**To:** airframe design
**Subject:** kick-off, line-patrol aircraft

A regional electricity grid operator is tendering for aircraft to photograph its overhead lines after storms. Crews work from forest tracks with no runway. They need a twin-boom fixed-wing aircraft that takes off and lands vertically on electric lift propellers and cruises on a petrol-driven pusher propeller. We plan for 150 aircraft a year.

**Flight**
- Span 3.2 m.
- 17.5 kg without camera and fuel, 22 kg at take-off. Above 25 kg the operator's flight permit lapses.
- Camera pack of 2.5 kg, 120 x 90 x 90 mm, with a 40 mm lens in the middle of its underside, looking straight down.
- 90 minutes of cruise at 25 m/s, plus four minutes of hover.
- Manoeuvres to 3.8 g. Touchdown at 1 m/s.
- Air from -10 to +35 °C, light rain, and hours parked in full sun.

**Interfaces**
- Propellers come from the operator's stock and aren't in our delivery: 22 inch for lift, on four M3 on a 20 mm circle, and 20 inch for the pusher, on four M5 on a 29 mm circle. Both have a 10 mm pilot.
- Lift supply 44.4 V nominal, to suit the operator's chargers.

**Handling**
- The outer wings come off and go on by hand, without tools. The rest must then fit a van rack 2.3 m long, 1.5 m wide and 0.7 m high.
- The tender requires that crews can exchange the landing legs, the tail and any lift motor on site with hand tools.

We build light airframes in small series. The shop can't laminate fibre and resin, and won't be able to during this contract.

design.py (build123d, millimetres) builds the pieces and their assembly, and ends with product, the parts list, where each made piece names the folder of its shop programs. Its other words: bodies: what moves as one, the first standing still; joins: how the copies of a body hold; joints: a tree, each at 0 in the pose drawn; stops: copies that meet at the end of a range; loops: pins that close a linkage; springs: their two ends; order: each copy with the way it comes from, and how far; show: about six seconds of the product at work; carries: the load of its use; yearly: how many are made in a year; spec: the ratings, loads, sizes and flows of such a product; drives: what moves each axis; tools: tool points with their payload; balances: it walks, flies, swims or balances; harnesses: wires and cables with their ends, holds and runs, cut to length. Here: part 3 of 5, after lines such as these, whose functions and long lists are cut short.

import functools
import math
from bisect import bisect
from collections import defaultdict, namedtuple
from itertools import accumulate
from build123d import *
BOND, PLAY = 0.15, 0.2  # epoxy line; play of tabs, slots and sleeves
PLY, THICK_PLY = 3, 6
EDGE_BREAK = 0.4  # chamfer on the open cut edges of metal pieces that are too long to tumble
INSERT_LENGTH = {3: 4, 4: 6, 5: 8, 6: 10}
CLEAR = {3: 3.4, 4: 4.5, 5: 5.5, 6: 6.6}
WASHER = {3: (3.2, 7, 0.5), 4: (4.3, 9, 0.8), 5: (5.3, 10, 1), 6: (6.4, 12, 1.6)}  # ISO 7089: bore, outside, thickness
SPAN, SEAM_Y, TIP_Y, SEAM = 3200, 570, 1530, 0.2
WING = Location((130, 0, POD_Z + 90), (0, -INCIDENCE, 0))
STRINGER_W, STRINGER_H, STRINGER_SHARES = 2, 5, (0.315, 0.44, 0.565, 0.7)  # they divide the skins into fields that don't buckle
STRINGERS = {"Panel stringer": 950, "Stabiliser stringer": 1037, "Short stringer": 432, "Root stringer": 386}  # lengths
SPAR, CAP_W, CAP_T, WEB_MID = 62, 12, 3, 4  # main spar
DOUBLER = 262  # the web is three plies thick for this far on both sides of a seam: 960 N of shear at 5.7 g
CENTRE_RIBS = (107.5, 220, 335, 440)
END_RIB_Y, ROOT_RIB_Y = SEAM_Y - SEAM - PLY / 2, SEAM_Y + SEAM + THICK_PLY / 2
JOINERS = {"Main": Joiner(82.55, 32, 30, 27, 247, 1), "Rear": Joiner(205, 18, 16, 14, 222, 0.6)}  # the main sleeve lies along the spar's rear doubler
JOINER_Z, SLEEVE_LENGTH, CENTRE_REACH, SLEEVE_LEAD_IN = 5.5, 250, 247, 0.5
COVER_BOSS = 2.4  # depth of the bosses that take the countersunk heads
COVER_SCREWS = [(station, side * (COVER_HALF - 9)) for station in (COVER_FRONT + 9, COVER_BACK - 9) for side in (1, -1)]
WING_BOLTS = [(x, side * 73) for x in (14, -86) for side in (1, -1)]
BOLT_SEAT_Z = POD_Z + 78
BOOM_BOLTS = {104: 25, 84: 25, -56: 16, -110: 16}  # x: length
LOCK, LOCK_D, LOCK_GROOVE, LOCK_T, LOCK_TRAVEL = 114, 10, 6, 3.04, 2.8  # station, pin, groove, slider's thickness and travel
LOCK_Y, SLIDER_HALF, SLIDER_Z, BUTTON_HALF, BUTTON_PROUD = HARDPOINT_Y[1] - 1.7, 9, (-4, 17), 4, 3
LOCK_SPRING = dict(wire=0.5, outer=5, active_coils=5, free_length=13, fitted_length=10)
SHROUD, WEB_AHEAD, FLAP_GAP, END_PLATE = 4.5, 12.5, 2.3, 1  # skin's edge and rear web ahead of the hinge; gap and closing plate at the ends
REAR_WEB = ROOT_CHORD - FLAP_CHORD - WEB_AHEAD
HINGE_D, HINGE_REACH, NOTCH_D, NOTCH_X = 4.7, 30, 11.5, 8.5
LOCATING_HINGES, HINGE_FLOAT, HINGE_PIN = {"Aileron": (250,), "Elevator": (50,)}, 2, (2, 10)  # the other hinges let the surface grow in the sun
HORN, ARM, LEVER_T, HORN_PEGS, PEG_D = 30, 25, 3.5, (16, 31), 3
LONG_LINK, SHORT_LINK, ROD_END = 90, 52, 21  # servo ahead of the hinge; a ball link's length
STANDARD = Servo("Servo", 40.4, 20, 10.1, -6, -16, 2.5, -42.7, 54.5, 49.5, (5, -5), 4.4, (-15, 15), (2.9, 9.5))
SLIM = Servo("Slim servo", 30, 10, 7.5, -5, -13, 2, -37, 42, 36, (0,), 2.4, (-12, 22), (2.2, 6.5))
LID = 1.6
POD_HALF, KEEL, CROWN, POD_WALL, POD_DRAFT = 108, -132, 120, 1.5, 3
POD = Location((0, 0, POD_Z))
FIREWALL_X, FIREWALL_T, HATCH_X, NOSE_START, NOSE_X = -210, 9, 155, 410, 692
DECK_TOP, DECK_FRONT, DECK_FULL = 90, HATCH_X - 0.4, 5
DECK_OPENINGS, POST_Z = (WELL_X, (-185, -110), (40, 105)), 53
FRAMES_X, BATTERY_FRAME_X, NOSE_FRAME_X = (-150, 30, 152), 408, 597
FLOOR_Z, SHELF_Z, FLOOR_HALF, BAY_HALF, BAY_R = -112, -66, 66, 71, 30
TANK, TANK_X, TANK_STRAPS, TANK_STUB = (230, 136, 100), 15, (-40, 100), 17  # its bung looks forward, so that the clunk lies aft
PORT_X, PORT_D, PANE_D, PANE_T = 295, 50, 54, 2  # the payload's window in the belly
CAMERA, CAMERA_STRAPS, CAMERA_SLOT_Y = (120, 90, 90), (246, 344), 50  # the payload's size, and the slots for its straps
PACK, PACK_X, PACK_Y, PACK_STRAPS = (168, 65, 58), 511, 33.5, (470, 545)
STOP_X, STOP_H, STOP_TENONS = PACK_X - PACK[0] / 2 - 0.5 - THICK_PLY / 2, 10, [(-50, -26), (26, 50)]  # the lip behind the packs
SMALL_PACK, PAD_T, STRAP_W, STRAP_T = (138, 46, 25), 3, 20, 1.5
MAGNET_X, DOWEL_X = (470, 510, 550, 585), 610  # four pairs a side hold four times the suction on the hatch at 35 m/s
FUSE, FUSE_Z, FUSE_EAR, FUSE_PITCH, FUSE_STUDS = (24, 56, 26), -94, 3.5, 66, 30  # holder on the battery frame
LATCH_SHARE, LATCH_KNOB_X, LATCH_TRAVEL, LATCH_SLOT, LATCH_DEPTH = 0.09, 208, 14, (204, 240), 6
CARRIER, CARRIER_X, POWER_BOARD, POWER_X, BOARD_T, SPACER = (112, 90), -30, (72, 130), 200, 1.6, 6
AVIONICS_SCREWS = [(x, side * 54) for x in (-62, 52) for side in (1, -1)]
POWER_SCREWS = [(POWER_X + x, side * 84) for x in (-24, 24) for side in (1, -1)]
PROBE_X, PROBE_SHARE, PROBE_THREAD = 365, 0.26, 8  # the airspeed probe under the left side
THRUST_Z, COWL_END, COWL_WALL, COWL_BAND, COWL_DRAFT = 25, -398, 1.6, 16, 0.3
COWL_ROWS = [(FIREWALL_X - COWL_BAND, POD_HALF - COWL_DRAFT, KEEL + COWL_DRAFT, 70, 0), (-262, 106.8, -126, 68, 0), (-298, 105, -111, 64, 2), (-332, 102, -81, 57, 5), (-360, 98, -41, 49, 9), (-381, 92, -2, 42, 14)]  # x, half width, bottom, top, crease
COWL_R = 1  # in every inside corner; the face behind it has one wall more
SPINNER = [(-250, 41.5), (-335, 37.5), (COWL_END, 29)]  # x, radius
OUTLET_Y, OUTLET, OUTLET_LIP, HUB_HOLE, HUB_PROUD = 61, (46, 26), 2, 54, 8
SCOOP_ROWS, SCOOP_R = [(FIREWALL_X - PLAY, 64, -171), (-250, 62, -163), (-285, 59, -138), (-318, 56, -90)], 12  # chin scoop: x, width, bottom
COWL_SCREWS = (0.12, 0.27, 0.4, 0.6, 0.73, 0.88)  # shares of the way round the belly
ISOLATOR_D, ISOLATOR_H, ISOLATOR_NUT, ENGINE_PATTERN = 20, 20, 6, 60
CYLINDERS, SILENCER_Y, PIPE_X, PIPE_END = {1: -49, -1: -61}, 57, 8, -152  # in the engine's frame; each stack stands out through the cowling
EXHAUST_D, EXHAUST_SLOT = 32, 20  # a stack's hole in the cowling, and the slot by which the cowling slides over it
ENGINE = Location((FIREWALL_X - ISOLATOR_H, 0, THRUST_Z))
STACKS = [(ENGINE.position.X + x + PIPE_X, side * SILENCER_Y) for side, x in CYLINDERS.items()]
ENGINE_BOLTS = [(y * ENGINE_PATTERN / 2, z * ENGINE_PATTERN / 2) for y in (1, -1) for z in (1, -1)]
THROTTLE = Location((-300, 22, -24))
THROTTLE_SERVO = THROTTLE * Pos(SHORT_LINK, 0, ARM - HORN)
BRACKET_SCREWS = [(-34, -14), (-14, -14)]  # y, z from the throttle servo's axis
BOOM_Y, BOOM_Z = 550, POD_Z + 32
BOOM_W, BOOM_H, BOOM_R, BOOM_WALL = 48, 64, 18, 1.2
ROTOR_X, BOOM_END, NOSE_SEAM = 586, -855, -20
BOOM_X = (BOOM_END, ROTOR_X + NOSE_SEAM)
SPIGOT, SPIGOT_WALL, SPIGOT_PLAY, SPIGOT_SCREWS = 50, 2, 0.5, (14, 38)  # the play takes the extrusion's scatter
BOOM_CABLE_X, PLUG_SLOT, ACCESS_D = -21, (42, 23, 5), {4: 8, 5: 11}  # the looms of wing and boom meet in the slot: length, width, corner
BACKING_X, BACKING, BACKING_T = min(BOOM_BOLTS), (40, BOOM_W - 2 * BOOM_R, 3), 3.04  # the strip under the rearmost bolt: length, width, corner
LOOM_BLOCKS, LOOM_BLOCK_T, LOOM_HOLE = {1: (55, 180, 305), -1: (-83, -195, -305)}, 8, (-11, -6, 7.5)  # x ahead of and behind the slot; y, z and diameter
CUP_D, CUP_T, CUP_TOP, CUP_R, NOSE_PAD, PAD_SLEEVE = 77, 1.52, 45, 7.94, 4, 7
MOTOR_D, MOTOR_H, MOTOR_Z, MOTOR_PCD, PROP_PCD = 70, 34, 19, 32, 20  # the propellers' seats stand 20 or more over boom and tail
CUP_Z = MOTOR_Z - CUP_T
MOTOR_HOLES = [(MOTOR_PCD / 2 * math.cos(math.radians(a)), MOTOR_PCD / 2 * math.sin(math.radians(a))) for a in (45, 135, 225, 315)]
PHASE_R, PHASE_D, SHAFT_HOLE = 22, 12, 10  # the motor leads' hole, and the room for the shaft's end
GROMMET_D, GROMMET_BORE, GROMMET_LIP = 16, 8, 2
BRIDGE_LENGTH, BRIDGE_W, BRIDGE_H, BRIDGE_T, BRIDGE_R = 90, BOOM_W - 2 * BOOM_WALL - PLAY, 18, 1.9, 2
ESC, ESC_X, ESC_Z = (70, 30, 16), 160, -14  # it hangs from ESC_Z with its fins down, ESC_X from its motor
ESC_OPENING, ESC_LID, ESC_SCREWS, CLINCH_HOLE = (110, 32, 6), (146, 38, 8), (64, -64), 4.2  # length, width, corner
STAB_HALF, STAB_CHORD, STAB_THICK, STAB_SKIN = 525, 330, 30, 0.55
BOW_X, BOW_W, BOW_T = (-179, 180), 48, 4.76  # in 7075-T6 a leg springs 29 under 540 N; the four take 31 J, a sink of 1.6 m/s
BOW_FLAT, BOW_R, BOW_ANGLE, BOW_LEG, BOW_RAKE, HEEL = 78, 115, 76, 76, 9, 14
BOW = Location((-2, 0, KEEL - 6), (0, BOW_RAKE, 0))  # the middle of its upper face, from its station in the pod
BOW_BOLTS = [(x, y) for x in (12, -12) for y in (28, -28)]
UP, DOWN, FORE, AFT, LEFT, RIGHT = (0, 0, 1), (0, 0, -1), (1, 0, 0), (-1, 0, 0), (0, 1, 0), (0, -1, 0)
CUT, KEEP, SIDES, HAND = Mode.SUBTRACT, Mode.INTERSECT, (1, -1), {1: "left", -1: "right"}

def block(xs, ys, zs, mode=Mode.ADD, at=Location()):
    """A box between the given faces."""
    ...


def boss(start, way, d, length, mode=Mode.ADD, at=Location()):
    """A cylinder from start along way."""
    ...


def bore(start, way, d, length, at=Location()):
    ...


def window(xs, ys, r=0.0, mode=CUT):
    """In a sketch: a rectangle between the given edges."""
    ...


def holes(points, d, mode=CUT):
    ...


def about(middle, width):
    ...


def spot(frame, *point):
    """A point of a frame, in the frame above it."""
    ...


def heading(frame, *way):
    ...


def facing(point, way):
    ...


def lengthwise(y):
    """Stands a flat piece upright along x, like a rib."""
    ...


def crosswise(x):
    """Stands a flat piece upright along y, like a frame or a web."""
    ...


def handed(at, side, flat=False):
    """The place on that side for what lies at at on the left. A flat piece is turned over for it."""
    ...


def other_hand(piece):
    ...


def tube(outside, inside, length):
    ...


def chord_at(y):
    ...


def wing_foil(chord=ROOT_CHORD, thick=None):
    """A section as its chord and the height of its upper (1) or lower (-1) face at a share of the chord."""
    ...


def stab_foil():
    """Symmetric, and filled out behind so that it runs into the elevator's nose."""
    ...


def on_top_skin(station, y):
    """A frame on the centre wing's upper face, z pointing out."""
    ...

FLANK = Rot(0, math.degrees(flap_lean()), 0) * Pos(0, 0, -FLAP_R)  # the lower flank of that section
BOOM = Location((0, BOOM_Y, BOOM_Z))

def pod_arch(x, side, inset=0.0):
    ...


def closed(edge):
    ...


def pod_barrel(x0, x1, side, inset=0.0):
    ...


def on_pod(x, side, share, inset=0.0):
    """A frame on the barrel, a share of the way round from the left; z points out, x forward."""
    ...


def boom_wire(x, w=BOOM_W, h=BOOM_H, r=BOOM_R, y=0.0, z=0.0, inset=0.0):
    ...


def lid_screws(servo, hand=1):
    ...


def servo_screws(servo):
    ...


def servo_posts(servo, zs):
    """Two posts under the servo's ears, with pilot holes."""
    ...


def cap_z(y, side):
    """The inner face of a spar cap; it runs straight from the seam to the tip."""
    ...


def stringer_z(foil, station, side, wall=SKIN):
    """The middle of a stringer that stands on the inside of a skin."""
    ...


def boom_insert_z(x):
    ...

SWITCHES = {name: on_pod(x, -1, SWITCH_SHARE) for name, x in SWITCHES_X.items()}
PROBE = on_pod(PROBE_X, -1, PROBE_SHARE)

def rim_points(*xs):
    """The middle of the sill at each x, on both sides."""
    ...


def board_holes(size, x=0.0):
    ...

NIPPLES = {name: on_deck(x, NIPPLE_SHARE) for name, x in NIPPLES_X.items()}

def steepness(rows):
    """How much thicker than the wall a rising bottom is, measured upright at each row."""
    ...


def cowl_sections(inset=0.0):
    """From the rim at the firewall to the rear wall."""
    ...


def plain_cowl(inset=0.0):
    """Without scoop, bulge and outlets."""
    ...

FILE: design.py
@functools.cache
def cowl_body(inset=0.0):
    """The cowling's outside with the chin scoop and the lips of both air outlets, or the room inside it with their openings and the hub's."""
    rim, *wires = cowl_sections(inset)
    front, band, back = crosswise(FIREWALL_X - PLAY), COWL_ROWS[0][0], COWL_ROWS[-1][0] + inset
    top, bottoms = KEEL / 2.5, [row[2] + inset * s for row, s in zip(SCOOP_ROWS, steepness(SCOOP_ROWS))]
    scoop = [boom_wire(x, width - 2 * inset, top - low, SCOOP_R - inset, 0, (top + low) / 2) for (x, width, _), low in zip(SCOOP_ROWS, bottoms)]
    with BuildSketch(Plane(front)) as mouth:
        for wire in (rim, scoop[0]):
            add(front.inverse() * Face(wire))
        fillet(mouth.vertices().filter_by_position(Axis.Y, KEEL, top), COWL_R + inset)
    with BuildPart() as body:
        add(Solid.make_loft(wires))
        fillet(body.faces().sort_by(Axis.X)[0].edges(), COWL_R + COWL_WALL - inset)
        add(Solid.make_loft(scoop).split(Plane.YZ.offset(band), Keep.BOTTOM))
        fillet(body.edges(Select.NEW).filter_by_position(Axis.X, back, band - 1), COWL_R + inset)
        add(Solid.make_loft([body.faces().sort_by(Axis.X)[-1].outer_wire(), mouth.sketch.wire()], ruled=True))
        with BuildSketch(Plane((0, 0, THRUST_Z), FORE, LEFT)):
            with BuildLine():
                curve = ThreePointArc(*((x + inset, r - inset) for x, r in SPINNER))
                Polyline(curve @ 1, ((curve @ 1).X, 0), ((curve @ 0).X, 0), curve @ 0)
            make_face()
        revolve(axis=Axis((0, 0, THRUST_Z), FORE))
        fillet(body.edges(Select.NEW), COWL_R + inset)
        lip = 0 if inset else OUTLET_LIP
        with BuildSketch(Plane.YZ.offset(COWL_ROWS[-1][0] + COWL_WALL)):
            with Locations(*((side * OUTLET_Y, THRUST_Z - 2) for side in SIDES)):
                RectangleRounded(OUTLET[0] + 2 * lip, OUTLET[1] + 2 * lip, 11 + lip)
        extrude(amount=-3 - COWL_WALL, taper=1.5)
        ends = body.faces().filter_by(Plane.YZ).filter_by_position(Axis.X, *about(back, 0.1))
        fillet([edge for face in ends for wire in face.inner_wires() for edge in wire.edges()], COWL_R + inset)
        if inset:
            boss((COWL_END, 0, THRUST_Z), FORE, HUB_HOLE, 4)
    return body.part


def exhaust_slots(play=0.0):
    """From the cowling's front edge to each stack, seen from below. With play, the tongues that close them."""
    with BuildSketch() as plan:
        for x, y in STACKS:
            window((x, FIREWALL_X), about(y, EXHAUST_SLOT - 2 * play), mode=Mode.ADD)
        holes(STACKS, EXHAUST_D, CUT if play else Mode.ADD)
    return plan.sketch


def make_cowling():
    outside, inside = cowl_body(), cowl_body(COWL_WALL)
    with BuildPart() as cowl:
        add(outside)
        add(inside, mode=CUT)
        extrude(exhaust_slots(), amount=KEEL, mode=CUT)
        for at in cowl_screws():
            bore((0, 0, 1), DOWN, CLEAR[3], 4, at)
    return cowl.part


def cowl_screws():
    return [on_pod(FIREWALL_X - COWL_BAND / 2, -1, share, COWL_DRAFT / 3) for share in COWL_SCREWS]


def make_cowl_ring():
    """Bonded to the firewall, with a chamfer that clears the hull's rim; the cowling slips over it, and its two tongues close the slots ahead of the stacks"""
    outside, inside = plain_cowl(), plain_cowl(COWL_WALL + 0.6)
    with BuildPart() as tongues:
        extrude(exhaust_slots(0.5), amount=KEEL)
        add(outside, mode=KEEP)
        add(inside, mode=CUT)
        block((0, FIREWALL_X - 1), (-POD_HALF, POD_HALF), (0, KEEL), CUT)
    with BuildPart() as ring:
        add(Solid.make_loft([closed(pod_arch(FIREWALL_X - aft, -1, COWL_WALL + inset)) for aft, inset in ((0, 1), (1, 0.07), (COWL_BAND - 2, COWL_DRAFT))], ruled=True))
        block((0, -300), (-150, 150), (-20, 1), CUT)
        add(tongues.part)
        add(pod_barrel(FIREWALL_X - COWL_BAND, FIREWALL_X + 1, -1, COWL_WALL + 7), mode=CUT)
        for at in cowl_screws():
            bore((0, 0, 0), DOWN, 4, 10, at)
    return ring.part


def make_throttle_bracket():
    """In the throttle servo's frame"""
    wall, top = FIREWALL_X - THROTTLE_SERVO.position.X, SLIM.width / 2 + PLAY
    with BuildPart() as bracket:
        block((-15, wall), (-40, -8), (top, top + 3))
        block((wall - 3, wall), (-40, -8), (top, -20))
        servo_posts(SLIM, (top, -4))
        for y, z in BRACKET_SCREWS:
            bore((wall, y, z), AFT, 3.1, 3)
    return bracket.part


# ---------------------------------------------------------------- landing gear

BOW_CENTRE = Pos(0, BOW_FLAT, -BOW_T - BOW_R)
FOOT = BOW_CENTRE * Rot(-BOW_ANGLE, 0, 0) * Pos(0, BOW_LEG, BOW_R + BOW_T / 2) * Rot(90, 0, 0)  # the left leg's end; z runs up the leg


def bow_outline():
    """Seen from the front."""
    def point(angle, r, along=0.0):
        return tuple(spot(BOW_CENTRE * Rot(-angle, 0, 0), 0, along, r))[1:]
    with BuildSketch() as outline:
        with BuildLine():
            outer, inner = (ThreePointArc(*(point(BOW_ANGLE * t, r) for t in (0, 0.5, 1))) for r in (BOW_R + BOW_T, BOW_R))
            Polyline(outer @ 1, point(BOW_ANGLE, BOW_R + BOW_T, BOW_LEG), point(BOW_ANGLE, BOW_R, BOW_LEG), inner @ 1)
            Polyline(inner @ 0, (0, -BOW_T), (0, 0), outer @ 0)
        make_face()
        mirror(about=Plane.YZ)
    return outline.sketch


def make_landing_bow():
    with BuildPart() as bow:
        with BuildSketch(Plane.YZ):
            add(bow_outline())
        extrude(amount=BOW_W / 2, both=True)
        chamfer([edge for face in bow.faces().filter_by(Plane.YZ) for edge in face.edges()], EDGE_BREAK)
        with Locations(*BOW_BOLTS):
            Hole(CLEAR[5] / 2, BOW_T)
    return bow.part


def make_gear_pad():
    """A wedge between the round belly and the bow's flat: it rakes the legs aft"""
    with BuildPart() as pad:
        with BuildSketch(Plane(BOW)):
            RectangleRounded(BOW_W, 84, 6)
            RectangleRounded(BOW_W - 8, 38, 6, mode=CUT)
            holes(BOW_BOLTS, CLEAR[5])
        extrude(amount=20)
        add(pod_barrel(-50, 50, -1, -0.03), mode=CUT)
    return pad.part


GEAR_INSERT_Z = 20.5  # above the bow; the inserts go in from above, so that the bolts pull them onto their shoulders


def make_gear_block():
    """Bonded between belly and floor"""
    with BuildPart() as part:
        with BuildSketch(Plane.XY.offset(FLOOR_Z - PLY)):
            RectangleRounded(42, 90, 6)
            RectangleRounded(34, 40, 6, mode=CUT)
        extrude(amount=-20)
        add(pod_barrel(-50, 50, -1, POD_WALL + 0.05), mode=KEEP)
        for x, y in BOW_BOLTS:
            bore((x, y, 0), UP, 5.2, 30, BOW)
            bore((x, y, GEAR_INSERT_Z - INSERT_LENGTH[5]), UP, 6, 20, BOW)
    return part.part


@functools.cache
def make_foot_left():
    """A wear shoe, bonded onto the leg's end; its sole lies flat on the ground, and its heel keeps the aircraft off its tail while the packs are out."""
    leg = POD * BOW * FOOT
    ground = leg.inverse() * Pos(leg.position.X, leg.position.Y, 0)
    with BuildPart() as foot:
        with BuildSketch(Plane.XY.offset(12)):
            RectangleRounded(BOW_W + 5, BOW_T + 5, 3)
        extrude(amount=-30)
        with BuildSketch(Plane.XZ):
            Polygon((-BOW_W / 2, 10), (-BOW_W / 2 - 3 - HEEL, -7), (-BOW_W / 2 - 3 - HEEL, -18), (-BOW_W / 2, -18), align=None)
        extrude(amount=BOW_T / 2 + 1.5, both=True)
        block((-80, 80), (-50, 50), (0, -30), CUT, ground)
        block(about(0, BOW_W + 0.3), about(0, BOW_T + 0.3), (0, 12), CUT)
    return foot.part


def make_foot_right():
    return other_hand(make_foot_left())


# ---------------------------------------------------------------- bought units

def make_strip(length):
    with BuildPart() as strip:
        Box(CAP_W, length, CAP_T)
    return strip.part


def make_sleeve(name, length=SLEEVE_LENGTH):
    """Cut to length, with both mouths chamfered."""
    plain = tube(JOINERS[name].sleeve, JOINERS[name].d, length)
    with BuildPart() as sleeve:
        add(plain)
        chamfer(sleeve.edges().filter_by(GeomType.CIRCLE).sort_by(SortBy.RADIUS)[:2], SLEEVE_LEAD_IN)
    return sleeve.part


def make_joiner(name):
    """Ground 0.1 under its sleeve's bore, and chamfered. Waxed, it keeps the sleeves in line while they are bonded."""
    joiner = JOINERS[name]
    plain = tube(joiner.d - 0.1, joiner.bore, CENTRE_REACH + joiner.reach - 1)
    with BuildPart() as part:
        add(plain)
        chamfer(part.edges().filter_by(GeomType.CIRCLE).sort_by(SortBy.RADIUS)[2:], joiner.lead_in)
    return part.part


def make_motor_base():
    """Open between its four arms; the leads leave a lug over the grommet."""
    with BuildPart() as base:
        with BuildSketch():
            for angle in (45, 135):
                SlotOverall(58, 10, rotation=angle)
        extrude(amount=7)
        block((0, -PHASE_R - 5), (-5, 5), (4, 7))
        boss((0, 0, 0), UP, 22, 27)
        bore((0, 0, 0), UP, 13, 27)
        for z in (0, 22):
            bore((0, 0, z), UP, 16, 5)
        for x, y in MOTOR_HOLES:
            bore((x, y, 0), UP, 4, 7)
    return base.part


def make_motor_windings():
    with BuildPart() as stator:
        with BuildSketch(Plane.XY.offset(9)):
            Circle(18)
            with PolarLocations(23, 24):
                Rectangle(13, 3.8)
            with PolarLocations(30, 24):
                Rectangle(1.6, 6)
            Circle(11, mode=CUT)
        extrude(amount=17)
    return stator.part


def make_motor_bell():
    """The bright cap takes the propeller with four M3 on PCD 20; the slots under it are the fan's outlets."""
    with BuildPart() as bell:
        boss((0, 0, 7), UP, MOTOR_D, MOTOR_H - 7)
        chamfer(bell.edges().sort_by(Axis.Z)[-1], 1.2)
        bore((0, 0, 7), UP, MOTOR_D - 3.5, MOTOR_H - 10)
        with BuildSketch(Plane.XY.offset(10)):
            with PolarLocations(32.5, 28):
                Rectangle(2.2, 5.5)
        extrude(amount=15)
        with BuildSketch(Plane.XY.offset(MOTOR_H - 3)):
            with PolarLocations(MOTOR_D / 2, 12):
                Rectangle(8, 11)
        extrude(amount=-4.5, mode=CUT)
        with BuildSketch(Plane.XY.offset(MOTOR_H - 3)):
            with PolarLocations(26, 12, 15):
                Rectangle(16, 1.2)
        extrude(amount=-4)
        boss((0, 0, 27.1), UP, 28, 5)
        boss((0, 0, 0), UP, 7.98, 28)
        bore((0, 0, MOTOR_H), DOWN, 10, 5)
        with Locations((0, 0, MOTOR_H)):
            with PolarLocations(PROP_PCD / 2, 4):
                Hole(1.5, 6)
    return bell.part


def make_grommet():
    """The cup's floor lies in its groove, from z = 0."""
    with BuildPart() as grommet:
        boss((0, 0, 0), UP, PHASE_D, CUP_T)
        boss((0, 0, 0), DOWN, GROMMET_D, GROMMET_LIP)
        boss((0, 0, CUP_T), UP, GROMMET_D, GROMMET_LIP)
        Hole(GROMMET_BORE / 2)
    return grommet.part


def case(size, r):
    """A unit's plain housing, standing on z = 0."""
    with BuildPart() as part:
        Box(*size, align=(Align.CENTER, Align.CENTER, Align.MIN))
        fillet(part.edges().filter_by(Axis.X), r)
    return part.part


def make_speed_controller():
    with BuildPart() as esc:
        add(case(ESC, 1.5))
        with Locations((0, 0, ESC[2])):
            with GridLocations(1, 4, 1, 6):
                Box(ESC[0], 2, 6, mode=CUT)
    return esc.part

def servo_case(servo):
    middle, half = servo.length / 2 - servo.axis, servo.width / 2
    with BuildPart() as part:
        block(about(middle, servo.length), (servo.bottom, servo.top), (-half, half))
        block(about(middle, servo.span), (servo.ear, servo.ear + servo.ear_t), (-half, half))
        boss((0, servo.top, 0), LEFT, min(13, servo.width - 1), 1.5)
        bore((0, 0, 0), RIGHT, 6, 2 - servo.top)
        for x, z in servo_screws(servo):
            bore((x, servo.ear, z), LEFT, servo.hole, servo.ear_t)
    return part.part


def servo_output(servo):
    """Spline and clamped arm, tapped M3 for the ball link."""
    with BuildPart() as part:
        with BuildSketch(Plane.XZ):
            Circle(4.6)
            with Locations((0, -ARM / 2)):
                SlotCenterToCenter(ARM, 7, rotation=90)
            holes([(0, -ARM)], 3)
        extrude(amount=LEVER_T / 2, both=True)
        boss((0, 3, 0), RIGHT, 5.9, 4.9 - servo.top)
    return part.part


def make_rod_end():
    """The ball's bore runs along y, the shank along x."""
    with BuildPart() as body:
        boss((0, -2.25, 0), LEFT, 12, 4.5)
        boss((5, 0, 0), FORE, 5.6, ROD_END - 5)
        bore((ROD_END, 0, 0), AFT, 3, 10)
        Sphere(4, rotation=(90, 0, 0), mode=CUT)
    return body.part


def make_rod_end_ball():
    with BuildPart() as ball:
        Sphere(3.97, rotation=(90, 0, 0))
        Box(8, 6, 8, mode=KEEP)
        bore((0, -3, 0), LEFT, 3, 6)
    return ball.part


def make_hinge_fork():
    with BuildPart() as fork:
        boss((2, 0, 0), FORE, HINGE_D, HINGE_REACH - 2)
        boss((0, -2.5, 0), LEFT, 6.4, 5)
        block((-4, 3.5), (-0.95, 0.95), (-4, 4), CUT)
        boss((0, -1, 0), LEFT, 1.6, 2)
    return fork.part


def make_hinge_tongue():
    with BuildPart() as tongue:
        boss((-4, 0, 0), AFT, HINGE_D, HINGE_REACH - 4)
        boss((0, -0.9, 0), LEFT, 6, 1.8)
        block((0, -5), (-0.9, 0.9), (-2, 2))
        bore((0, -1, 0), LEFT, 1.66, 2)
    return tongue.part


PLUG_Y, PLUG_X = 78, -4  # in the engine's frame
HUB_X, HUB_PCD = COWL_END - HUB_PROUD - ENGINE.position.X, 29


def make_engine():
    """Flat twin with its back plate, four M6 on 60 square"""
    with BuildPart() as engine:
        with BuildSketch(Plane.YZ):
            RectangleRounded(ENGINE_PATTERN + 14, ENGINE_PATTERN + 14, 7)
            holes(ENGINE_BOLTS, CLEAR[6])
        extrude(amount=-5)
        with BuildSketch():
            Polygon((-5, 0), (-5, 29), (-90, 29), (-100, 20), (-144, 16), (-144, 0), align=None)
        revolve(axis=Axis.X)
        for side, x in CYLINDERS.items():
            boss((x, 0, 0), (0, side, 0), 42, 92)
            for y in range(38, 92, 6):
                boss((x, side * y, 0), (0, side, 0), 54, 2)
            boss((x, side * PLUG_Y, 0), FORE, 15, PLUG_X - x)
        block((-90, -52), (-18, 18), (-36, -15))
        bore((-144, 0, 0), FORE, 15.05, 100)
    return engine.part


def make_crankshaft():
    """The hub takes the pusher propeller with four M5 on PCD 29."""
    with BuildPart() as shaft:
        boss((-45, 0, 0), AFT, 15, 101)
        boss((HUB_X, 0, 0), FORE, 40, -144.2 - HUB_X)
        with Locations(Plane.YZ.offset(HUB_X)):
            Hole(5, 15)
            with PolarLocations(HUB_PCD / 2, 4):
                Hole(2.5, 15)
    return shaft.part


def union_nut(at):
    """The cap nut that locks a hose on its stub; z runs from the mouth into the fitting."""
    add(at * Solid.extrude(Face(Wire.make_polygon([Vector(4, 0).rotate(Axis.Z, 60 * k) for k in range(6)])), (0, 0, 6)))


def make_carburettor():
    """In the throttle's frame."""
    with BuildPart() as carb:
        block((-17, 17), (-39, -5), (-13, 13))
        boss((0, -22, -13), DOWN, 24, 8)
        bore((0, -22, -21), UP, 17, 12)
        boss((0, -39, -6), RIGHT, 9, 8)
        boss((0, -43.5, -6), DOWN, 4, 14)
        union_nut(facing((0, -43.5, -20), UP))
        bore((0, -5, 0), RIGHT, 5.05, 20)
    return carb.part


def make_throttle_lever():
    with BuildPart() as lever:
        with BuildSketch(Plane.XZ):
            with Locations((0, -HORN / 2)):
                SlotCenterToCenter(HORN, 8, rotation=90)
            holes([(0, -HORN)], 3)
        extrude(amount=LEVER_T / 2, both=True)
        boss((0, 0, 0), RIGHT, 5, 24.9)
    return lever.part


def make_silencer():
    """Hangs under its cylinder, whose axis is the origin."""
    with BuildPart() as can:
        boss((-32, 0, -50), FORE, 34, 68)
        fillet(can.edges().filter_by(GeomType.CIRCLE), 5)
        boss((0, 0, -27), DOWN, 16, 12)
        boss((PIPE_X, 0, PIPE_END), UP, 14, -55 - PIPE_END)
        bore((PIPE_X, 0, PIPE_END), UP, 12, -70 - PIPE_END)
    return can.part


def make_isolator_plate():
    with BuildPart() as plate:
        boss((0, 0, 0), UP, ISOLATOR_D - 0.6, 2)
        boss((0, 0, 0), UP, 9.4, ISOLATOR_NUT + 1)
        bore((0, 0, 0), UP, 6, ISOLATOR_NUT)
    return plate.part


def make_isolator_rubber():
    with BuildPart() as rubber:
        boss((0, 0, 2), UP, ISOLATOR_D, ISOLATOR_H - 4)
        bore((0, 0, 0), UP, 9.4, ISOLATOR_NUT + 1)
        bore((0, 0, ISOLATOR_H), DOWN, 9.4, ISOLATOR_NUT + 1)
    return rubber.part


TANK_PORTS = {"feed": (-7, -5), "fill": (7, -5), "vent": (0, 8)}  # in the bung; inside, the vent's tube rises to the top


def make_tank():
    with BuildPart() as tank:
        add(case(TANK, BAY_R))
        fillet(tank.edges().filter_by(Axis.X, reverse=True), 10)
        offset(amount=-1.5, mode=CUT)
        boss((TANK[0] / 2, 0, TANK[2] / 2), FORE, 34, 8)
        for y, z in TANK_PORTS.values():
            mouth = facing((TANK[0] / 2 + TANK_STUB, y, TANK[2] / 2 + z), AFT)
            boss((0, 0, 0), UP, 4, TANK_STUB, at=mouth)
            union_nut(mouth)
            bore((0, 0, 0), UP, 2.6, TANK_STUB + 2, mouth)
    return tank.part


def strap(corners, r):
    """A closed band round the given section."""
    with BuildPart() as band:
        with BuildSketch(Plane.YZ) as ring:
            Polygon(*corners, align=None)
            if r:
                fillet(ring.vertices(), r)
            inside = ring.sketch_local
            offset(amount=STRAP_T)
            add(inside, mode=CUT)
        extrude(amount=STRAP_W / 2, both=True)
    return band.part


def make_tank_strap():
    half, low, top = TANK[1] / 2, FLOOR_Z - PLY, FLOOR_Z + TANK[2]
    return strap([(-half, low), (half, low), (half, top), (-half, top)], BAY_R)


def make_battery_strap():
    top = SHELF_Z + PACK[2]
    left = [(FLOOR_HALF, SHELF_Z - PLY), (FLOOR_HALF, top - 1), (SMALL_PACK[1] / 2 - 1, top + PAD_T + SMALL_PACK[2])]
    return strap([*left, *((-y, z) for y, z in left[::-1])], 0)


def make_camera_strap():
    """Closed as it lies round the camera pack, which isn't drawn; it passes under the floor"""
    low, top, foot, half = FLOOR_Z - PLY, FLOOR_Z + CAMERA[2], CAMERA_SLOT_Y - 1.5, CAMERA[1] / 2
    return strap([(-foot, low), (foot, low), (half, top), (-half, top)], 0)


def make_nipple():
    """The hose is locked on its stub by the union nut."""
    with BuildPart() as nipple:
        boss((0, 0, 0.1), UP, 11, 2)
        boss((0, 0, 0.1), DOWN, 6, 13.1)
        bore((0, 0, 3), DOWN, 2.6, 16)
    return nipple.part


def make_filler_plug():
    """In the nipple's frame."""
    with BuildPart() as plug:
        boss((0, 0, 2.1), UP, 9, 2.5)
        boss((0, 0, 2.1), DOWN, 2.9, 7)
    return plug.part


def make_latch_body():
    with BuildPart() as body:
        block((HATCH_X + 4, LATCH_SLOT[1] + 5), (-5, 5), (-11, -0.2))
        bore((HATCH_X, 0, -LATCH_DEPTH), FORE, 4.1, LATCH_KNOB_X + 8 + LATCH_TRAVEL - HATCH_X)
        block((LATCH_KNOB_X - 2, LATCH_KNOB_X + 8 + LATCH_TRAVEL), (-1.6, 1.6), (0, -LATCH_DEPTH), CUT)
    return body.part


def make_latch_bolt():
    with BuildPart() as bolt:
        boss((LATCH_KNOB_X + 8, 0, -LATCH_DEPTH), AFT, 4, LATCH_KNOB_X + 16 - HATCH_X)
        chamfer(bolt.edges().sort_by(Axis.X)[0], 1)
        block((LATCH_KNOB_X - 2, LATCH_KNOB_X + 8), (-1.5, 1.5), (-LATCH_DEPTH, 6))
    return bolt.part


def make_radio(size):
    """A radio with its stub aerial; the skins let the signal through."""
    with BuildPart() as radio:
        add(case(size, 2))
        boss((size[0] / 2 - 6, 0, size[2]), UP, 6, 36)
    return radio.part


def make_main_fuse():
    """Its back lies at x = 0. The leads enter from above, to two M5 studs under the cover."""
    with BuildPart() as holder:
        Box(*FUSE, align=(Align.MAX, Align.CENTER, Align.CENTER))
        fillet(holder.edges().filter_by(Axis.X), 3)
        with BuildSketch(Plane.YZ):
            SlotCenterToCenter(FUSE_PITCH, 10)
            holes([(y, 0) for y in about(0, FUSE_PITCH)], CLEAR[3])
        extrude(amount=-FUSE_EAR)
    return holder.part


def make_gnss():
    with BuildPart() as puck:
        boss((0, 0, 0), UP, 50, 15)
        fillet(puck.edges().sort_by(Axis.Z)[-1], 5)
    return puck.part


def make_toggle_switch():
    """The panel's outer face lies at z = 0. The lever's cap must be pulled before it can be thrown."""
    with BuildPart() as switch:
        block((-6.5, 6.5), (-4, 4), (-1.55, -14))
        boss((0, 0, -2), UP, 6, 8)
        boss((0, 0, 5), (0.05, 0, 1), 2.8, 10)
        boss((0.2, 0, 9), (0.05, 0, 1), 4.6, 8)
    return switch.part


def make_airspeed_probe():
    """A pitot-static tube with its sensor on a mast; the hull's outer face lies at z = 0."""
    with BuildPart() as probe:
        boss((0, 0, -8), UP, PROBE_THREAD, 46)
        boss((0, 0, 0.05), UP, 15, 2)
        boss((-14, 0, 38), FORE, 12, 40)
        boss((26, 0, 38), FORE, 4, 70)
        bore((96, 0, 38), AFT, 1.5, 60)
        bore((66, -2, 38), LEFT, 0.8, 4)
    return probe.part


def make_screw(d, length):
    """ISO 4762."""
    with BuildPart() as screw:
        boss((0, 0, 0), UP, {3: 5.5, 4: 7, 5: 8.5, 6: 10}[d], d)
        boss((0, 0, 0), DOWN, d, length)
        with BuildSketch(Plane.XY.offset(d)):
            RegularPolygon({3: 2.5, 4: 3, 5: 4, 6: 5}[d] / 2, 6, major_radius=False)
        extrude(amount=-0.55 * d, mode=CUT)
    return screw.part


def make_button(d, length):
    """ISO 7380."""
    with BuildPart() as screw:
        with BuildSketch(Plane.XZ):
            with BuildLine():
                Polyline((0.45 * d, 0.55 * d), (0, 0.55 * d), (0, -length), (d / 2, -length), (d / 2, 0), (0.95 * d, 0), (0.95 * d, 0.08 * d))
                RadiusArc((0.45 * d, 0.55 * d), (0.95 * d, 0.08 * d), d)
            make_face()
        revolve(axis=Axis.Z)
        with BuildSketch(Plane.XY.offset(0.55 * d)):
            RegularPolygon({3: 2, 4: 2.5, 5: 3}[d] / 2, 6, major_radius=False)
        extrude(amount=-0.35 * d, mode=CUT)
    return screw.part


def make_countersunk(d, length):
    """ISO 10642."""
    with BuildPart() as screw:
        with BuildSketch(Plane.XZ):
            Polygon((0, -length), (d / 2, -length), (d / 2, -0.62 * d), (1.12 * d, 0), (0, 0), align=None)
        revolve(axis=Axis.Z)
        with BuildSketch():
            RegularPolygon(d / 3, 6, major_radius=False)
        extrude(amount=-0.4 * d, mode=CUT)
    return screw.part


def make_clinch_nut():
    with BuildPart() as nut:
        boss((0, 0, 0), UP, 6.3, 1.5)
        boss((0, 0, 0), DOWN, CLINCH_HOLE, 0.9)
        Hole(1.5)
    return nut.part


def make_tapping(d, length):
    with BuildPart() as screw:
        with BuildSketch(Plane.XZ):
            Polygon((0, -length), (0.1 * d, -length), (d / 2, 0.8 * d - length), (d / 2, 0), (0.95 * d, 0), (0.95 * d, 0.48 * d), (0.62 * d, 0.83 * d), (0, 0.83 * d), align=None)
        revolve(axis=Axis.Z)
        with Locations((0, 0, 0.83 * d)):
            Box(d, 0.22 * d, d, mode=CUT)
            Box(0.22 * d, d, d, mode=CUT)
    return screw.part


def make_nut(d, flats, height, collar=0.0):
    with BuildPart() as nut:
        with BuildSketch():
            RegularPolygon(flats / 2, 6, major_radius=False)
        extrude(amount=height)
        if collar:
            boss((0, 0, height), UP, 0.9 * flats, collar)
        bore((0, 0, 0), UP, d, height + collar)
    return nut.part


def make_washer(d):
    inside, outside, thickness = WASHER[d]
    return tube(outside, inside, thickness)


def make_pushrod(length):
    with BuildPart() as rod:
        boss((0, 0, 0), DOWN, 3, length)
    return rod.part


def make_threaded_bush():
    with BuildPart() as bush:
        boss((0, 0, 0), DOWN, 5, THICK_PLY)
        bore((0, 0, 0), DOWN, 3, THICK_PLY)
    return bush.part


def make_insert(d):
    with BuildPart() as insert:
        boss((0, 0, 0), DOWN, d + 1, INSERT_LENGTH[d])
        bore((0, 0, 0), DOWN, d, INSERT_LENGTH[d])
    return insert.part


# ---------------------------------------------------------------- lay-out: each copy's place, its joins and its step of the assembly

places, bodies, named = defaultdict(list), defaultdict(list, frame=[]), {}
joins, joints, loops, drives, stops, springs = [], [], [], [], [], []


def place(piece, at, body="frame", **joined):
    """Places a copy; joined gives, for each kind of join, the copies that it is joined to."""
    places[piece].append(at)
    copy = f"{piece}-{len(places[piece])}"
    bodies[body].append(copy)
    joins.extend([copy, other, how] for how, others in joined.items() for other in others)
    return copy


def put(copies, way=None, travel=60, **more):
    step = {"put": [copies] if isinstance(copies, str) else list(copies), **more}
    return step if way is None else {**step, "from": list(way), "travel": travel}


def group(name, steps, way=None, travel=60, **more):
    return [{"group": name, "steps": steps}, put("@" + name, way, travel, **more)]


def fit(piece, frames, travel=12, body="frame", **joined):
    """Steps for small parts that come in against their frames' z."""
    batches = defaultdict(list)
    for at in frames:
        batches[tuple(round(c, 5) for c in heading(at, *UP))].append(place(piece, at, body, **joined))
    return [put(copies, way, travel) for way, copies in batches.items()]


def bolt(d, length, frames):
    return fit(f"Washer M{d}", frames, 8) + fit(f"Screw M{d}x{length}", [at * Pos(0, 0, WASHER[d][2]) for at in frames], length + 2)


def tap_in(frames):
    return fit("Washer M3", frames, 8) + fit("Tapping screw 2.9x9.5", [at * Pos(0, 0, WASHER[3][2]) for at in frames])


def hinge(name, at, axis, on="frame", **more):
    joints.append({"name": name, "type": "hinge", "on": on, "moves": name, "at": list(at.position), "axis": list(heading(at, *axis)), **more})


def slide(name, at, axis, travel, on="frame", **more):
    hinge(name, at, axis, on, type="slide", range=[0, travel], **more)


def linkage(name, axis, seat, servo, hand, throw, pose=0.0):
    """Servo, arm and pushrod of the lever that turns about the y of axis. Gives the servo's copies, its screws' steps and the pushrod's."""
    centre = spot(axis.inverse(), *seat.position)

    def arm_tip(angle):
        return spot(Pos(centre) * Rot(0, angle, 0), 0, hand * (LEVER_T / 2 + 3), -ARM)

    def horn_tip(angle):
        return spot(Rot(0, angle, 0), 0, hand * (LEVER_T / 2 + 3), -HORN)

    def arm_angle(angle):
        low, high = -70, 70
        for _ in range(40):
            middle = (low + high) / 2
            low, high = (middle, high) if (arm_tip(middle) - horn_tip(angle)).length > length else (low, middle)
        return middle

    length, arm, rod = (arm_tip(0) - horn_tip(0)).length, f"{name} servo", f"{name} pushrod"
    turned = axis * Pos(centre) * Rot(0, arm_angle(pose), 0)
    unit = [place(f"{servo.name} case", seat * Rot(90 - 90 * hand, 0, 0)), place(f"{servo.name} output", turned * Rot(0, 0, 90 - 90 * hand), arm)]
    named[arm] = unit[0], seat, hand
    ears = [seat * facing((x, hand * (servo.ear + servo.ear_t), z), (0, hand, 0)) for x, z in servo_screws(servo)]
    mounting = tap_in(ears) if servo is STANDARD else fit("Tapping screw 2.2x6.5", ears)

    way = (arm_tip(arm_angle(pose)) - horn_tip(pose)).normalized()
    link = axis * Plane(horn_tip(pose), way, way.cross(Vector(LEFT))).location
    eyes, stud = (link, link * Location((length, 0, 0), (0, 180, 0))), 65 if servo is STANDARD else 25
    parts = [put(place(f"Pushrod {stud}", link * facing(((length + stud) / 2, 0, 0), FORE), rod))]
    for eye, body in zip(eyes, (name, arm)):
        parts.append(put(place("Jam nut M3", eye * Plane((ROD_END, 0, 0), UP, FORE).location, rod), heading(eye, *AFT), 12))
        parts.append(put([place("Rod end", eye, rod), place("Rod end ball", eye, body)], heading(eye, *AFT), 12))
    linking = group(rod, parts, heading(axis, *DOWN), 40)
    heads = [eye * facing((0, hand * 3, 0), (0, hand, 0)) for eye in eyes]
    linking += fit("Screw M3x10", heads[1:], body=arm)
    if name == "throttle":
        linking += fit("Screw M3x10", heads[:1], body=name)
    else:
        linking += fit("Screw M3x14", heads[:1], 16, name) + fit("Lock nut M3", [heads[0] * facing((0, 0, -6 - LEVER_T), DOWN)], 8, name)

    hinge(name, axis, LEFT, range=[-throw - pose, throw - pose])
    hinge(arm, turned, LEFT)
    hinge(rod, eyes[1], LEFT, arm)
    loops.append({"between": [rod, name], "at": list(link.position), "axis": list(heading(axis, *LEFT))})
    stall = (2.4 if servo is STANDARD else 1.0) * HORN / ARM
    drives.append({"joint": name, "by": unit, "rated": round(stall / 3, 2), "peak": round(stall, 2), "speed": round(400 * ARM / HORN)})
    return unit, mounting, linking


def control(name, piece, axis, hinges, horn_y, seat, servo, hand, lid, throw, pose, holders, ends=(), mitre=0.0):
    """Closes a control surface's ends, hangs it on its hinge points, and fits its servo and pushrod."""
    turned, locating = axis * Rot(0, pose, 0), LOCATING_HINGES.get(piece.split()[0])
    surface = place(piece, turned, name)
    steps = [put(surface)]
    for y, inward in zip(sorted(ends), SIDES):
        at = turned * Location((0, y + inward * END_PLATE, 0), (0, 0, mitre)) * lengthwise(-inward * END_PLATE / 2)
        steps.append(put(place("End plate", at, name, glue=[surface]), heading(at, 0, 0, inward), 10))
    for y, holder in zip(hinges, holders):
        kind = "Hinge" if not locating or abs(y) in locating else "Floating"
        fork, tongue = place(f"{kind} fork", axis * Pos(0, y, 0), glue=holder), place(f"{kind} tongue", turned * Pos(0, y, 0), name, glue=[surface])
        if kind == "Hinge":
            steps.append(put([fork, tongue], heading(turned, *FORE), 45))
        else:
            pinned = [put(fork), put(tongue, heading(turned, *AFT), 12), *fit("Hinge pin", [axis * facing((0, y - HINGE_PIN[1] / 2, 0), LEFT)], glue=[fork])]
            steps += group(fork.lower(), pinned, heading(turned, *FORE), 45)
    if servo is STANDARD:
        steps.append(put(place("Control horn", turned * Pos(0, horn_y, 0), name, glue=[surface]), heading(turned * FLANK, *DOWN), 10))
    unit, mounting, linking = linkage(name, axis * Pos(0, horn_y, 0), seat, servo, hand, throw, pose)
    screws = [seat * facing((x, y, -servo.width / 2 - PLAY - LID), DOWN) for x, y in lid_screws(servo, hand)]
    return [*group(name, steps, heading(axis, *AFT), 45),
            *group(f"{name} servo", [put(place(lid, seat)), put(unit, heading(seat, *UP), 40), *mounting], heading(seat, *DOWN), 40),
            *fit("Tapping screw 2.2x6.5", screws), *linking]


def on_pod_at(points, z, way=UP):
    return [POD * facing((x, y, z), way) for x, y in points]


def lay_out_pod():
    hull = place("Hull", POD)
    steps, bows = [put(hull)], [POD * Pos(x, 0, 0) * BOW for x in BOW_X]
    blocks = [place("Gear block", POD * Pos(x, 0, 0), glue=[hull]) for x in BOW_X]
    for at, copy in zip(bows, blocks):
        steps += group(copy.lower(), [put(copy), *fit("Insert M5", [at * Pos(x, y, GEAR_INSERT_Z) for x, y in BOW_BOLTS], press=[copy])], UP, 150)
    well = place("Camera well", POD * Pos(PORT_X, 0, 0), glue=[hull])
    steps += group("camera window", [put(well), put(place("Camera pane", POD * Pos(PORT_X, 0, KEEL + 4), glue=[well]), UP)], UP, 150)
    stations = [*(("Pod frame", x) for x in FRAMES_X), ("Battery frame", BATTERY_FRAME_X), ("Nose frame", NOSE_FRAME_X), ("Firewall", FIREWALL_X)]
    frames = [place(piece, POD * crosswise(x), glue=[hull]) for piece, x in stations]
    with_inserts = [put(frames[3]), *fit("Threaded bush", FUSE_SCREWS, glue=[frames[3]])]
    steps += [put(frames[:3] + frames[4:], UP, 150), put(place("Floor", POD * Pos(0, 0, FLOOR_Z), glue=[well, *blocks, *frames[:4]]), UP, 150),
              *group("battery frame", with_inserts, path=[[THICK_PLY + 1, 0, 0], [0, 0, 150]]), put(shelf := place("Battery shelf", POD * Pos(0, 0, SHELF_Z), glue=frames[3:5]), UP, 150),
              put(place("Battery stop", POD * Pos(0, 0, SHELF_Z) * crosswise(STOP_X), glue=[shelf]), UP),
              put(sill := place("Sill", POD, glue=[hull, *frames]), UP, 80),
              *fit("Magnet", on_pod_at(rim_points(*MAGNET_X), -3), glue=[sill]),
              *fit("Hatch dowel", on_pod_at(rim_points(DOWEL_X), PLY - 10), glue=[sill])]
    for x, at in zip(BOW_X, bows):
        steps += [put(place("Gear pad", POD * Pos(x, 0, 0), glue=[hull]), DOWN), put(copy := place("Landing bow", at), heading(at, *DOWN)),
                  *bolt(5, 25, [at * facing((*point, -BOW_T), DOWN) for point in BOW_BOLTS])]
        for side in SIDES:
            foot = handed(at * FOOT, side)
            steps.append(put(place(f"Foot {HAND[side]}", foot, glue=[copy]), heading(foot, *DOWN), 20))
    ring = place("Cowl ring", POD, glue=frames[-1:])
    steps += group("cowl ring", [put(ring), *fit("Insert M3", [POD * at * Pos(0, 0, -COWL_WALL - 0.2) for at in cowl_screws()], press=[ring])], AFT)
    deck = place("Deck", POD, glue=[hull, frames[-1]])
    parts = [put(deck)]
    for side in SIDES:
        mount = place(f"Wing mount {HAND[side]}", POD, glue=[deck, sill])
        parts += [put([mount, place(f"Air duct {HAND[side]}", POD, glue=[deck, frames[-1]])], DOWN, 100),
                  *fit("Insert M6", on_pod_at([(x, y) for x, y in WING_BOLTS if y * side > 0], POST_Z, DOWN), 70, press=[mount])]
    nipples = [POD * at for at in NIPPLES.values()]
    parts += [*fit("Fuel nipple", nipples, 16), *fit("Nipple nut", [at * facing((0, 0, -POD_WALL - 0.15), DOWN) for at in nipples], 16),
              *fit("Filler plug", [POD * NIPPLES["fill"]], press=["Fuel nipple-2"]), put(place("Deck bulkhead", POD * crosswise(DECK_FRONT), glue=[deck, sill]), DOWN, 100)]
    for name, at in SWITCHES.items():
        steps += [put(place(name, POD * at), path=[list(heading(at, 0, 0, -40)), [0, 0, 150]]), *fit("Switch nut", [POD * at], 20)]
    steps += fit("Airspeed probe", [POD * PROBE]) + fit("Probe nut", [POD * PROBE * facing((0, 0, -POD_WALL - 0.3), DOWN)])
    return steps + group("deck", parts, UP, 90)


FUSE_SEAT = POD * Pos(BATTERY_FRAME_X - THICK_PLY / 2, 0, FUSE_Z)
FUSE_SCREWS = [FUSE_SEAT * facing((0, y, 0), AFT) for y in about(0, FUSE_PITCH)]
GNSS_X, RADIO_X, RADIO_Y, IGNITION_X, REGULATOR_Y = 632, 78, 17, -127, -78
RECEIVER, TELEMETRY, IGNITION, AUTOPILOT, REGULATOR = (46, 26, 14), (56, 30, 12), (38, 66, 24), (38, 38, 22), (35, 24, 9)
BOARD_Z = PLY + SPACER


def board_on_tray(tray, board, size, x):
    points = board_holes(size, x)
    return [put(place(tray, POD)), *fit("Spacer", on_pod_at(points, PLY)), put(place(board, POD * Pos(x, 0, BOARD_Z)), UP),
            *fit("Screw M3x16", on_pod_at(points, BOARD_Z + BOARD_T), 18), *fit("Lock nut M3", on_pod_at(points, 0, DOWN))]


def lay_out_systems():
    steps = [put(place("Ignition unit", POD * Pos(IGNITION_X, 0, FLOOR_Z), glue=["Floor-1"]), path=[[0, 0, 5], [440, 0, 0], [0, 0, 250]]),
             put(tank := place("Fuel tank", POD * Pos(TANK_X, 0, FLOOR_Z), rests=["Floor-1"]), path=[[0, 0, 1], [257, 0, 0], [0, 0, 250]]),
             put([place("Tank strap", POD * Pos(x, 0, 0), tie=[tank]) for x in TANK_STRAPS], in_place="wound")]
    avionics = board_on_tray("Avionics tray", "Carrier board", CARRIER, CARRIER_X)
    avionics.append(put([place("Autopilot", POD * Pos(CARRIER_X, 0, BOARD_Z + BOARD_T), solder=["Carrier board-1"]),
                         *(place(radio, POD * Pos(RADIO_X, side * RADIO_Y, PLY), glue=["Avionics tray-1"]) for radio, side in (("Receiver", 1), ("Telemetry radio", -1)))], UP))
    steps += group("avionics", avionics, path=[[0, 0, 8], [360, 0, 0], [0, 0, 150]]) + tap_in(on_pod_at(AVIONICS_SCREWS, PLY))
    power = [*board_on_tray("Power tray", "Power board", POWER_BOARD, POWER_X), put(place("Standby regulator", POD * Pos(POWER_X, REGULATOR_Y, PLY), glue=["Power tray-1"]), UP)]
    steps += group("power", power, UP, 100) + tap_in(on_pod_at(POWER_SCREWS, PLY))
    steps += [put(place("Main fuse", FUSE_SEAT), path=[[-5, 0, 0], [0, 0, 220]]), *bolt(3, 8, [at * Pos(0, 0, FUSE_EAR) for at in FUSE_SCREWS])]
    packs = [place("Lift battery", POD * Pos(PACK_X, side * PACK_Y, SHELF_Z), rests=["Battery shelf-1"]) for side in SIDES]
    pad = place("Battery pad", POD * Pos(PACK_X, 0, SHELF_Z + PACK[2]), rests=packs)
    small = place("Avionics battery", POD * Pos(PACK_X, 0, SHELF_Z + PACK[2] + PAD_T), rests=[pad])
    return steps + [put(place("Satellite receiver", POD * Pos(GNSS_X, 0, 0), glue=["Sill-1"]), UP), put(packs, UP, 100), put(pad, UP), put(small, UP),
                    put([place("Battery strap", POD * Pos(x, 0, 0), tie=["Battery shelf-1"]) for x in PACK_STRAPS], in_place="wound"),
                    put([place("Camera strap", POD * Pos(x, 0, 0), tie=["Floor-1"]) for x in CAMERA_STRAPS], in_place="wound")]


def lay_out_engine():
    engine, seat = POD * ENGINE, POD * THROTTLE_SERVO
    unit, mounting, linking = linkage("throttle", POD * THROTTLE, seat, SLIM, 1, 35)
    steps = group("throttle servo", [put(place("Throttle bracket", seat)), put(unit, DOWN), *mounting], AFT)
    steps += fit("Tapping screw 2.9x9.5", [seat * facing((FIREWALL_X - seat.position.X - 3, y, z), AFT) for y, z in BRACKET_SCREWS])
    for y, z in ENGINE_BOLTS:
        at = engine * facing((0, y, z), FORE)
        steps.append(put([place("Isolator plate", at), place("Isolator rubber", at), place("Isolator plate", at * facing((0, 0, ISOLATOR_H), DOWN))], AFT))
    inside = bolt(6, 16, [engine * facing((ISOLATOR_H + FIREWALL_T, y, z), FORE) for y, z in ENGINE_BOLTS])
    steps += [put(step["put"], path=[[45, 0, 0], [0, 0, 110]]) for step in inside]  # through the deck's rear opening
    parts = [place("Engine", engine), place("Crankshaft", engine, "pusher"), place("Carburettor", POD * THROTTLE), place("Throttle lever", POD * THROTTLE, "throttle"),
             *(place("Silencer", engine * Pos(x, side * 57, 0)) for side, x in CYLINDERS.items())]
    hinge("pusher", engine * Pos(-100, 0, 0), FORE)
    drives.append({"joint": "pusher", "by": parts[:2], "rated": 4, "peak": 5, "speed": 48000})
    return steps + [put(parts, AFT), *bolt(6, 12, [engine * facing((-5, y, z), AFT) for y, z in ENGINE_BOLTS]), *linking]


def spanwise(station, y, z, side):
    """In the wing: a frame whose z runs outboard."""
    return WING * facing((-station, side * y, z), (0, side, 0))


def seam_frame(name, side, way):
    """At the mouth of a joiner's sleeve, z along it; way is 1 outboard, -1 inboard."""
    return spanwise(JOINERS[name].station, SEAM_Y + way * SEAM, JOINER_Z, side) * Rot(90 - 90 * way, 0, 0)


def sleeve_cap(name, side, way, sleeve):
    depth = (JOINERS[name].reach if way > 0 else CENTRE_REACH) - SEAM
    return put(place(f"{name} sleeve cap", seam_frame(name, side, way) * Pos(0, 0, depth), glue=[sleeve]), (0, -side * way, 0), SLEEVE_LENGTH + 5)


def sleeve(name, side, way, holders):
    copy = place(f"{name} sleeve", seam_frame(name, side, way), glue=holders)
    return [put(copy, (0, -side * way, 0), SLEEVE_LENGTH + 5), sleeve_cap(name, side, way, copy)]


def stringer(piece, frame, line, y, ribs, way=1):
    """Lays a stringer from y along line(y), outboard (1) or inboard (-1), in the notches of the ribs {y: copy} that it crosses."""
    ends = y, y + way * STRINGERS[piece]
    start, end = (Vector(line(along)) for along in ends)
    return place(piece, frame * Plane(start, (end - start).cross(Vector(UP)), end - start).location, glue=[copy for at, copy in ribs.items() if min(ends) < at < max(ends)])


def wing_line(share, face, side):
    return lambda y: (-share * chord_at(y), side * y, stringer_z(wing_foil(chord_at(y)), share * chord_at(y), face))


def stab_line(station, face, side=1):
    return lambda y: (-station, side * y, stringer_z(stab_foil(), station, face, STAB_SKIN))


def doublers(piece, side, spar):
    """The front and the rear one."""
    return [place(piece, handed(WING * crosswise(way * PLY - SPAR), side, True), glue=spar) for way in SIDES]


def lay_out_centre_wing():
    up, lower = heading(WING, *UP), place("Centre lower skin", WING)
    caps = [place("Centre spar cap", WING * Pos(-SPAR, 0, cap_z(0, side) + side * CAP_T / 2)) for side in SIDES]
    # Here and in the panels the flat caps are also bedded in the curved skins with thickened epoxy; only their joins to the web are listed
    webs = [place("Centre spar web", WING * crosswise(-SPAR), glue=caps), place("Centre rear web", WING * crosswise(-REAR_WEB), glue=[lower])]
    plies = {side: doublers("Centre spar doubler", side, [webs[0], *caps]) for side in SIDES}
    ribs = named["centre ribs"] = {(y, side): place("Joiner rib" if doubled else "Centre rib", WING * lengthwise(side * y), glue=[lower, *webs, *plies[side] * doubled])
                                   for y in CENTRE_RIBS for doubled in [y > SEAM_Y - DOUBLER] for side in SIDES}
    stringers = {face: [stringer("Short stringer", WING, wing_line(share, face, side), CENTRE_RIBS[0] - PLY / 2, {y: ribs[y, side] for y in CENTRE_RIBS})
                        for share in STRINGER_SHARES for side in SIDES] for face in SIDES}
    joins.extend([copy, lower, "glue"] for copy in stringers[-1])
    nose = place("Centre nose strip", WING, glue=[lower])
    bay = place("Wing bay", WING, glue=[lower, *webs, *(ribs[CENTRE_RIBS[0], side] for side in SIDES)])
    steps = [put(lower), put([caps[1], nose, *stringers[-1]], up), put(webs, up), put(plies[1] + plies[-1], up), put(ribs.values(), up)]
    steps += group("wing bay", [put(bay), *fit("Insert M3", [WING * on_top_skin(*point) * Pos(0, 0, -COVER_BOSS) for point in COVER_SCREWS], press=[bay])], up)
    inside, fronts = [*ribs.values(), bay], []
    for side in SIDES:
        lock = f"{HAND[side]} panel lock"
        rear = place(f"Rear hardpoint {HAND[side]}", WING, glue=[lower, plies[side][1], webs[1]])
        front = place("Front hardpoint", WING * Pos(0, (side - 1) * BOOM_Y, 0), glue=[lower, plies[side][0]])
        end = place("End rib", WING * lengthwise(side * END_RIB_Y), glue=[lower, rear, front, *webs, *plies[side]])
        at, seat = WING * Pos(-LOCK, side * LOCK_Y, 0), WING * Pos(-LOCK, side * (LOCK_Y - 1), SLIDER_Z[0] - LOCK_SPRING["fitted_length"])
        slider, spring = place("Lock slider", at * lengthwise(0), lock), place("Lock spring", seat)
        slide(lock, at, DOWN, LOCK_TRAVEL)
        stops.extend({"joint": lock, "at": end_of_travel, "between": [slider, rear]} for end_of_travel in (0, LOCK_TRAVEL))
        springs.append({"copy": spring, "from": ["frame", list(seat.position)], "to": [lock, list(spot(seat, 0, 0, LOCK_SPRING["fitted_length"]))]})
        named[lock] = slider
        inserts = [step for x in BOOM_BOLTS for step in fit("Insert M5", [facing((x, side * BOOM_Y, boom_insert_z(x)), DOWN)], press=[front if x > 0 else rear])]
        steps += group(f"{HAND[side]} wing end", [put(rear), *(put(copy, (0, side, 0), 20) for copy in (slider, spring, end)), put(front, (0, -side, 0)), *inserts], up)
        steps += sleeve("Rear", side, -1, [end, rear, *(ribs[y, side] for y in CENTRE_RIBS[2:])])
        inside += [rear, end]
        fronts.append(front)
    # The torque tube runs from seam to seam: it carries the booms' pitching moment to the wing bay, and its ends are the main joiners' sleeves.
    through = place("Torque tube", seam_frame("Main", 1, -1), glue=[*inside, *(plies[side][1] for side in SIDES)])
    steps += [put(through, LEFT, 2 * SEAM_Y + 5), *(sleeve_cap("Main", side, -1, through) for side in SIDES)]
    upper = place("Centre upper skin", WING, glue=[lower, nose, webs[1], *inside, *fronts, *stringers[1]])
    steps += [put([caps[0], *stringers[1]], up), put(upper, up), put(place("Wing fairing", POD, glue=[upper]), (1, 0, 1)),
              put([place(f"Boom saddle {HAND[side]}", handed(BOOM, side), glue=[lower]) for side in SIDES], (1, 0, -0.4))]
    return group("centre wing", steps, UP, 120) + bolt(6, 25, [Pos(x, y, BOLT_SEAT_Z) for x, y in WING_BOLTS])


def spigot_frames(at, x, way, depth=0.0):
    return [at * facing((x + way * along, 0, depth - BOOM_H / 2), DOWN) for along in SPIGOT_SCREWS]


def lift_station(side, end):
    """On the boom's axis under a lift motor; the wing lies toward -x."""
    return handed(BOOM, side) * Location((end * ROTOR_X, 0, 0), (0, 0, 90 - 90 * end))

def lay_out_boom(side):
    axis = handed(BOOM, side)
    boom = place("Boom", axis)
    steps, lids, crown = [put(boom)], [], BOOM_H / 2 - BOOM_WALL
    steps.append(put(place("Backing strip", axis * Pos(BACKING_X, 0, crown), glue=[boom]), path=[[0, 0, -2], [BOOM_CABLE_X - BACKING_X, 0, 0], [0, 0, 30]]))  # through the plugs' slot
    for end, xs in LOOM_BLOCKS.items():
        named["loom blocks", side, end] = [place("Loom block", handed(BOOM * crosswise(x), side, True), press=[boom]) for x in xs]
        steps += [put(copy, (end, 0, 0), abs(BOOM_X[end > 0] - x) + LOOM_BLOCK_T) for copy, x in zip(named["loom blocks", side, end], xs)]
    for end, word in ((1, "front"), (-1, "rear")):
        at, rotor = lift_station(side, end), f"{word} {HAND[side]} rotor"
        seat = at * Pos(0, 0, MOTOR_Z)
        motor = [place("Motor base", seat), place("Motor bell", seat, rotor), place("Motor windings", seat)]
        bay = at * Pos(-ESC_X, 0, 0)
        lid = place("Controller lid", bay)
        controller = place("Speed controller", bay * Location((0, 0, ESC_Z), (180, 0, 0)), glue=[lid])
        named[rotor] = motor[0], controller
        hinge(rotor, seat, UP)
        drives.append({"joint": rotor, "by": motor[:2], "rated": 1.7, "peak": 3.1, "speed": 42000})
        steps += [put(place("Clinch nut", bay * Pos(x, 0, BOOM_WALL - BOOM_H / 2), press=[boom]), path=[[0, 0, 5], [-end * x, 0, 0], [0, 0, -30]]) for x in ESC_SCREWS]
        lids += group(f"{word} {HAND[side]} controller", [put(lid), put(controller, UP)], DOWN, 40)
        lids += fit("Button screw M3x5", [bay * facing((x, 0, -BOOM_H / 2 - LID), DOWN) for x in ESC_SCREWS])
        if end > 0:
            nose = place("Boom nose", at)
            parts = [put(nose), *fit("Insert M4", spigot_frames(at, NOSE_SEAM, -1, BOOM_WALL), press=[nose]),
                     *fit("Pad sleeve", [at * Pos(x, y, CUP_Z - NOSE_PAD) for x, y in MOTOR_HOLES], glue=[nose])]
            steps += group(f"{HAND[side]} boom nose", parts, FORE)
            steps += fit("Button screw M4x8", spigot_frames(at, NOSE_SEAM, -1))
            screws = bolt(4, 12, [at * facing((x, y, CUP_Z - NOSE_PAD), DOWN) for x, y in MOTOR_HOLES])
        else:
            steps.append(put(place("Motor bridge", at * Pos(0, 0, CUP_Z), glue=[boom]), AFT, 150))
            screws = fit("Screw M4x10", [at * facing((x, y, CUP_Z - BRIDGE_T), DOWN) for x, y in MOTOR_HOLES], 60)
        steps += group(f"{word} {HAND[side]} cup", [put(place("Motor cup", at)), put(place("Grommet", at * Pos(-PHASE_R, 0, CUP_Z)), UP, 35)], UP)
        steps += [put(motor, UP), *screws]
    steps = group(f"{HAND[side]} boom", steps, DOWN, 100)
    for length in set(BOOM_BOLTS.values()):
        steps += bolt(5, length, [axis * facing((x, 0, crown), DOWN) for x in BOOM_BOLTS if BOOM_BOLTS[x] == length and x != BACKING_X])
    steps += fit(f"Screw M5x{BOOM_BOLTS[BACKING_X]}", [axis * facing((BACKING_X, 0, crown - BACKING_T), DOWN)], BOOM_H)
    return steps + lids
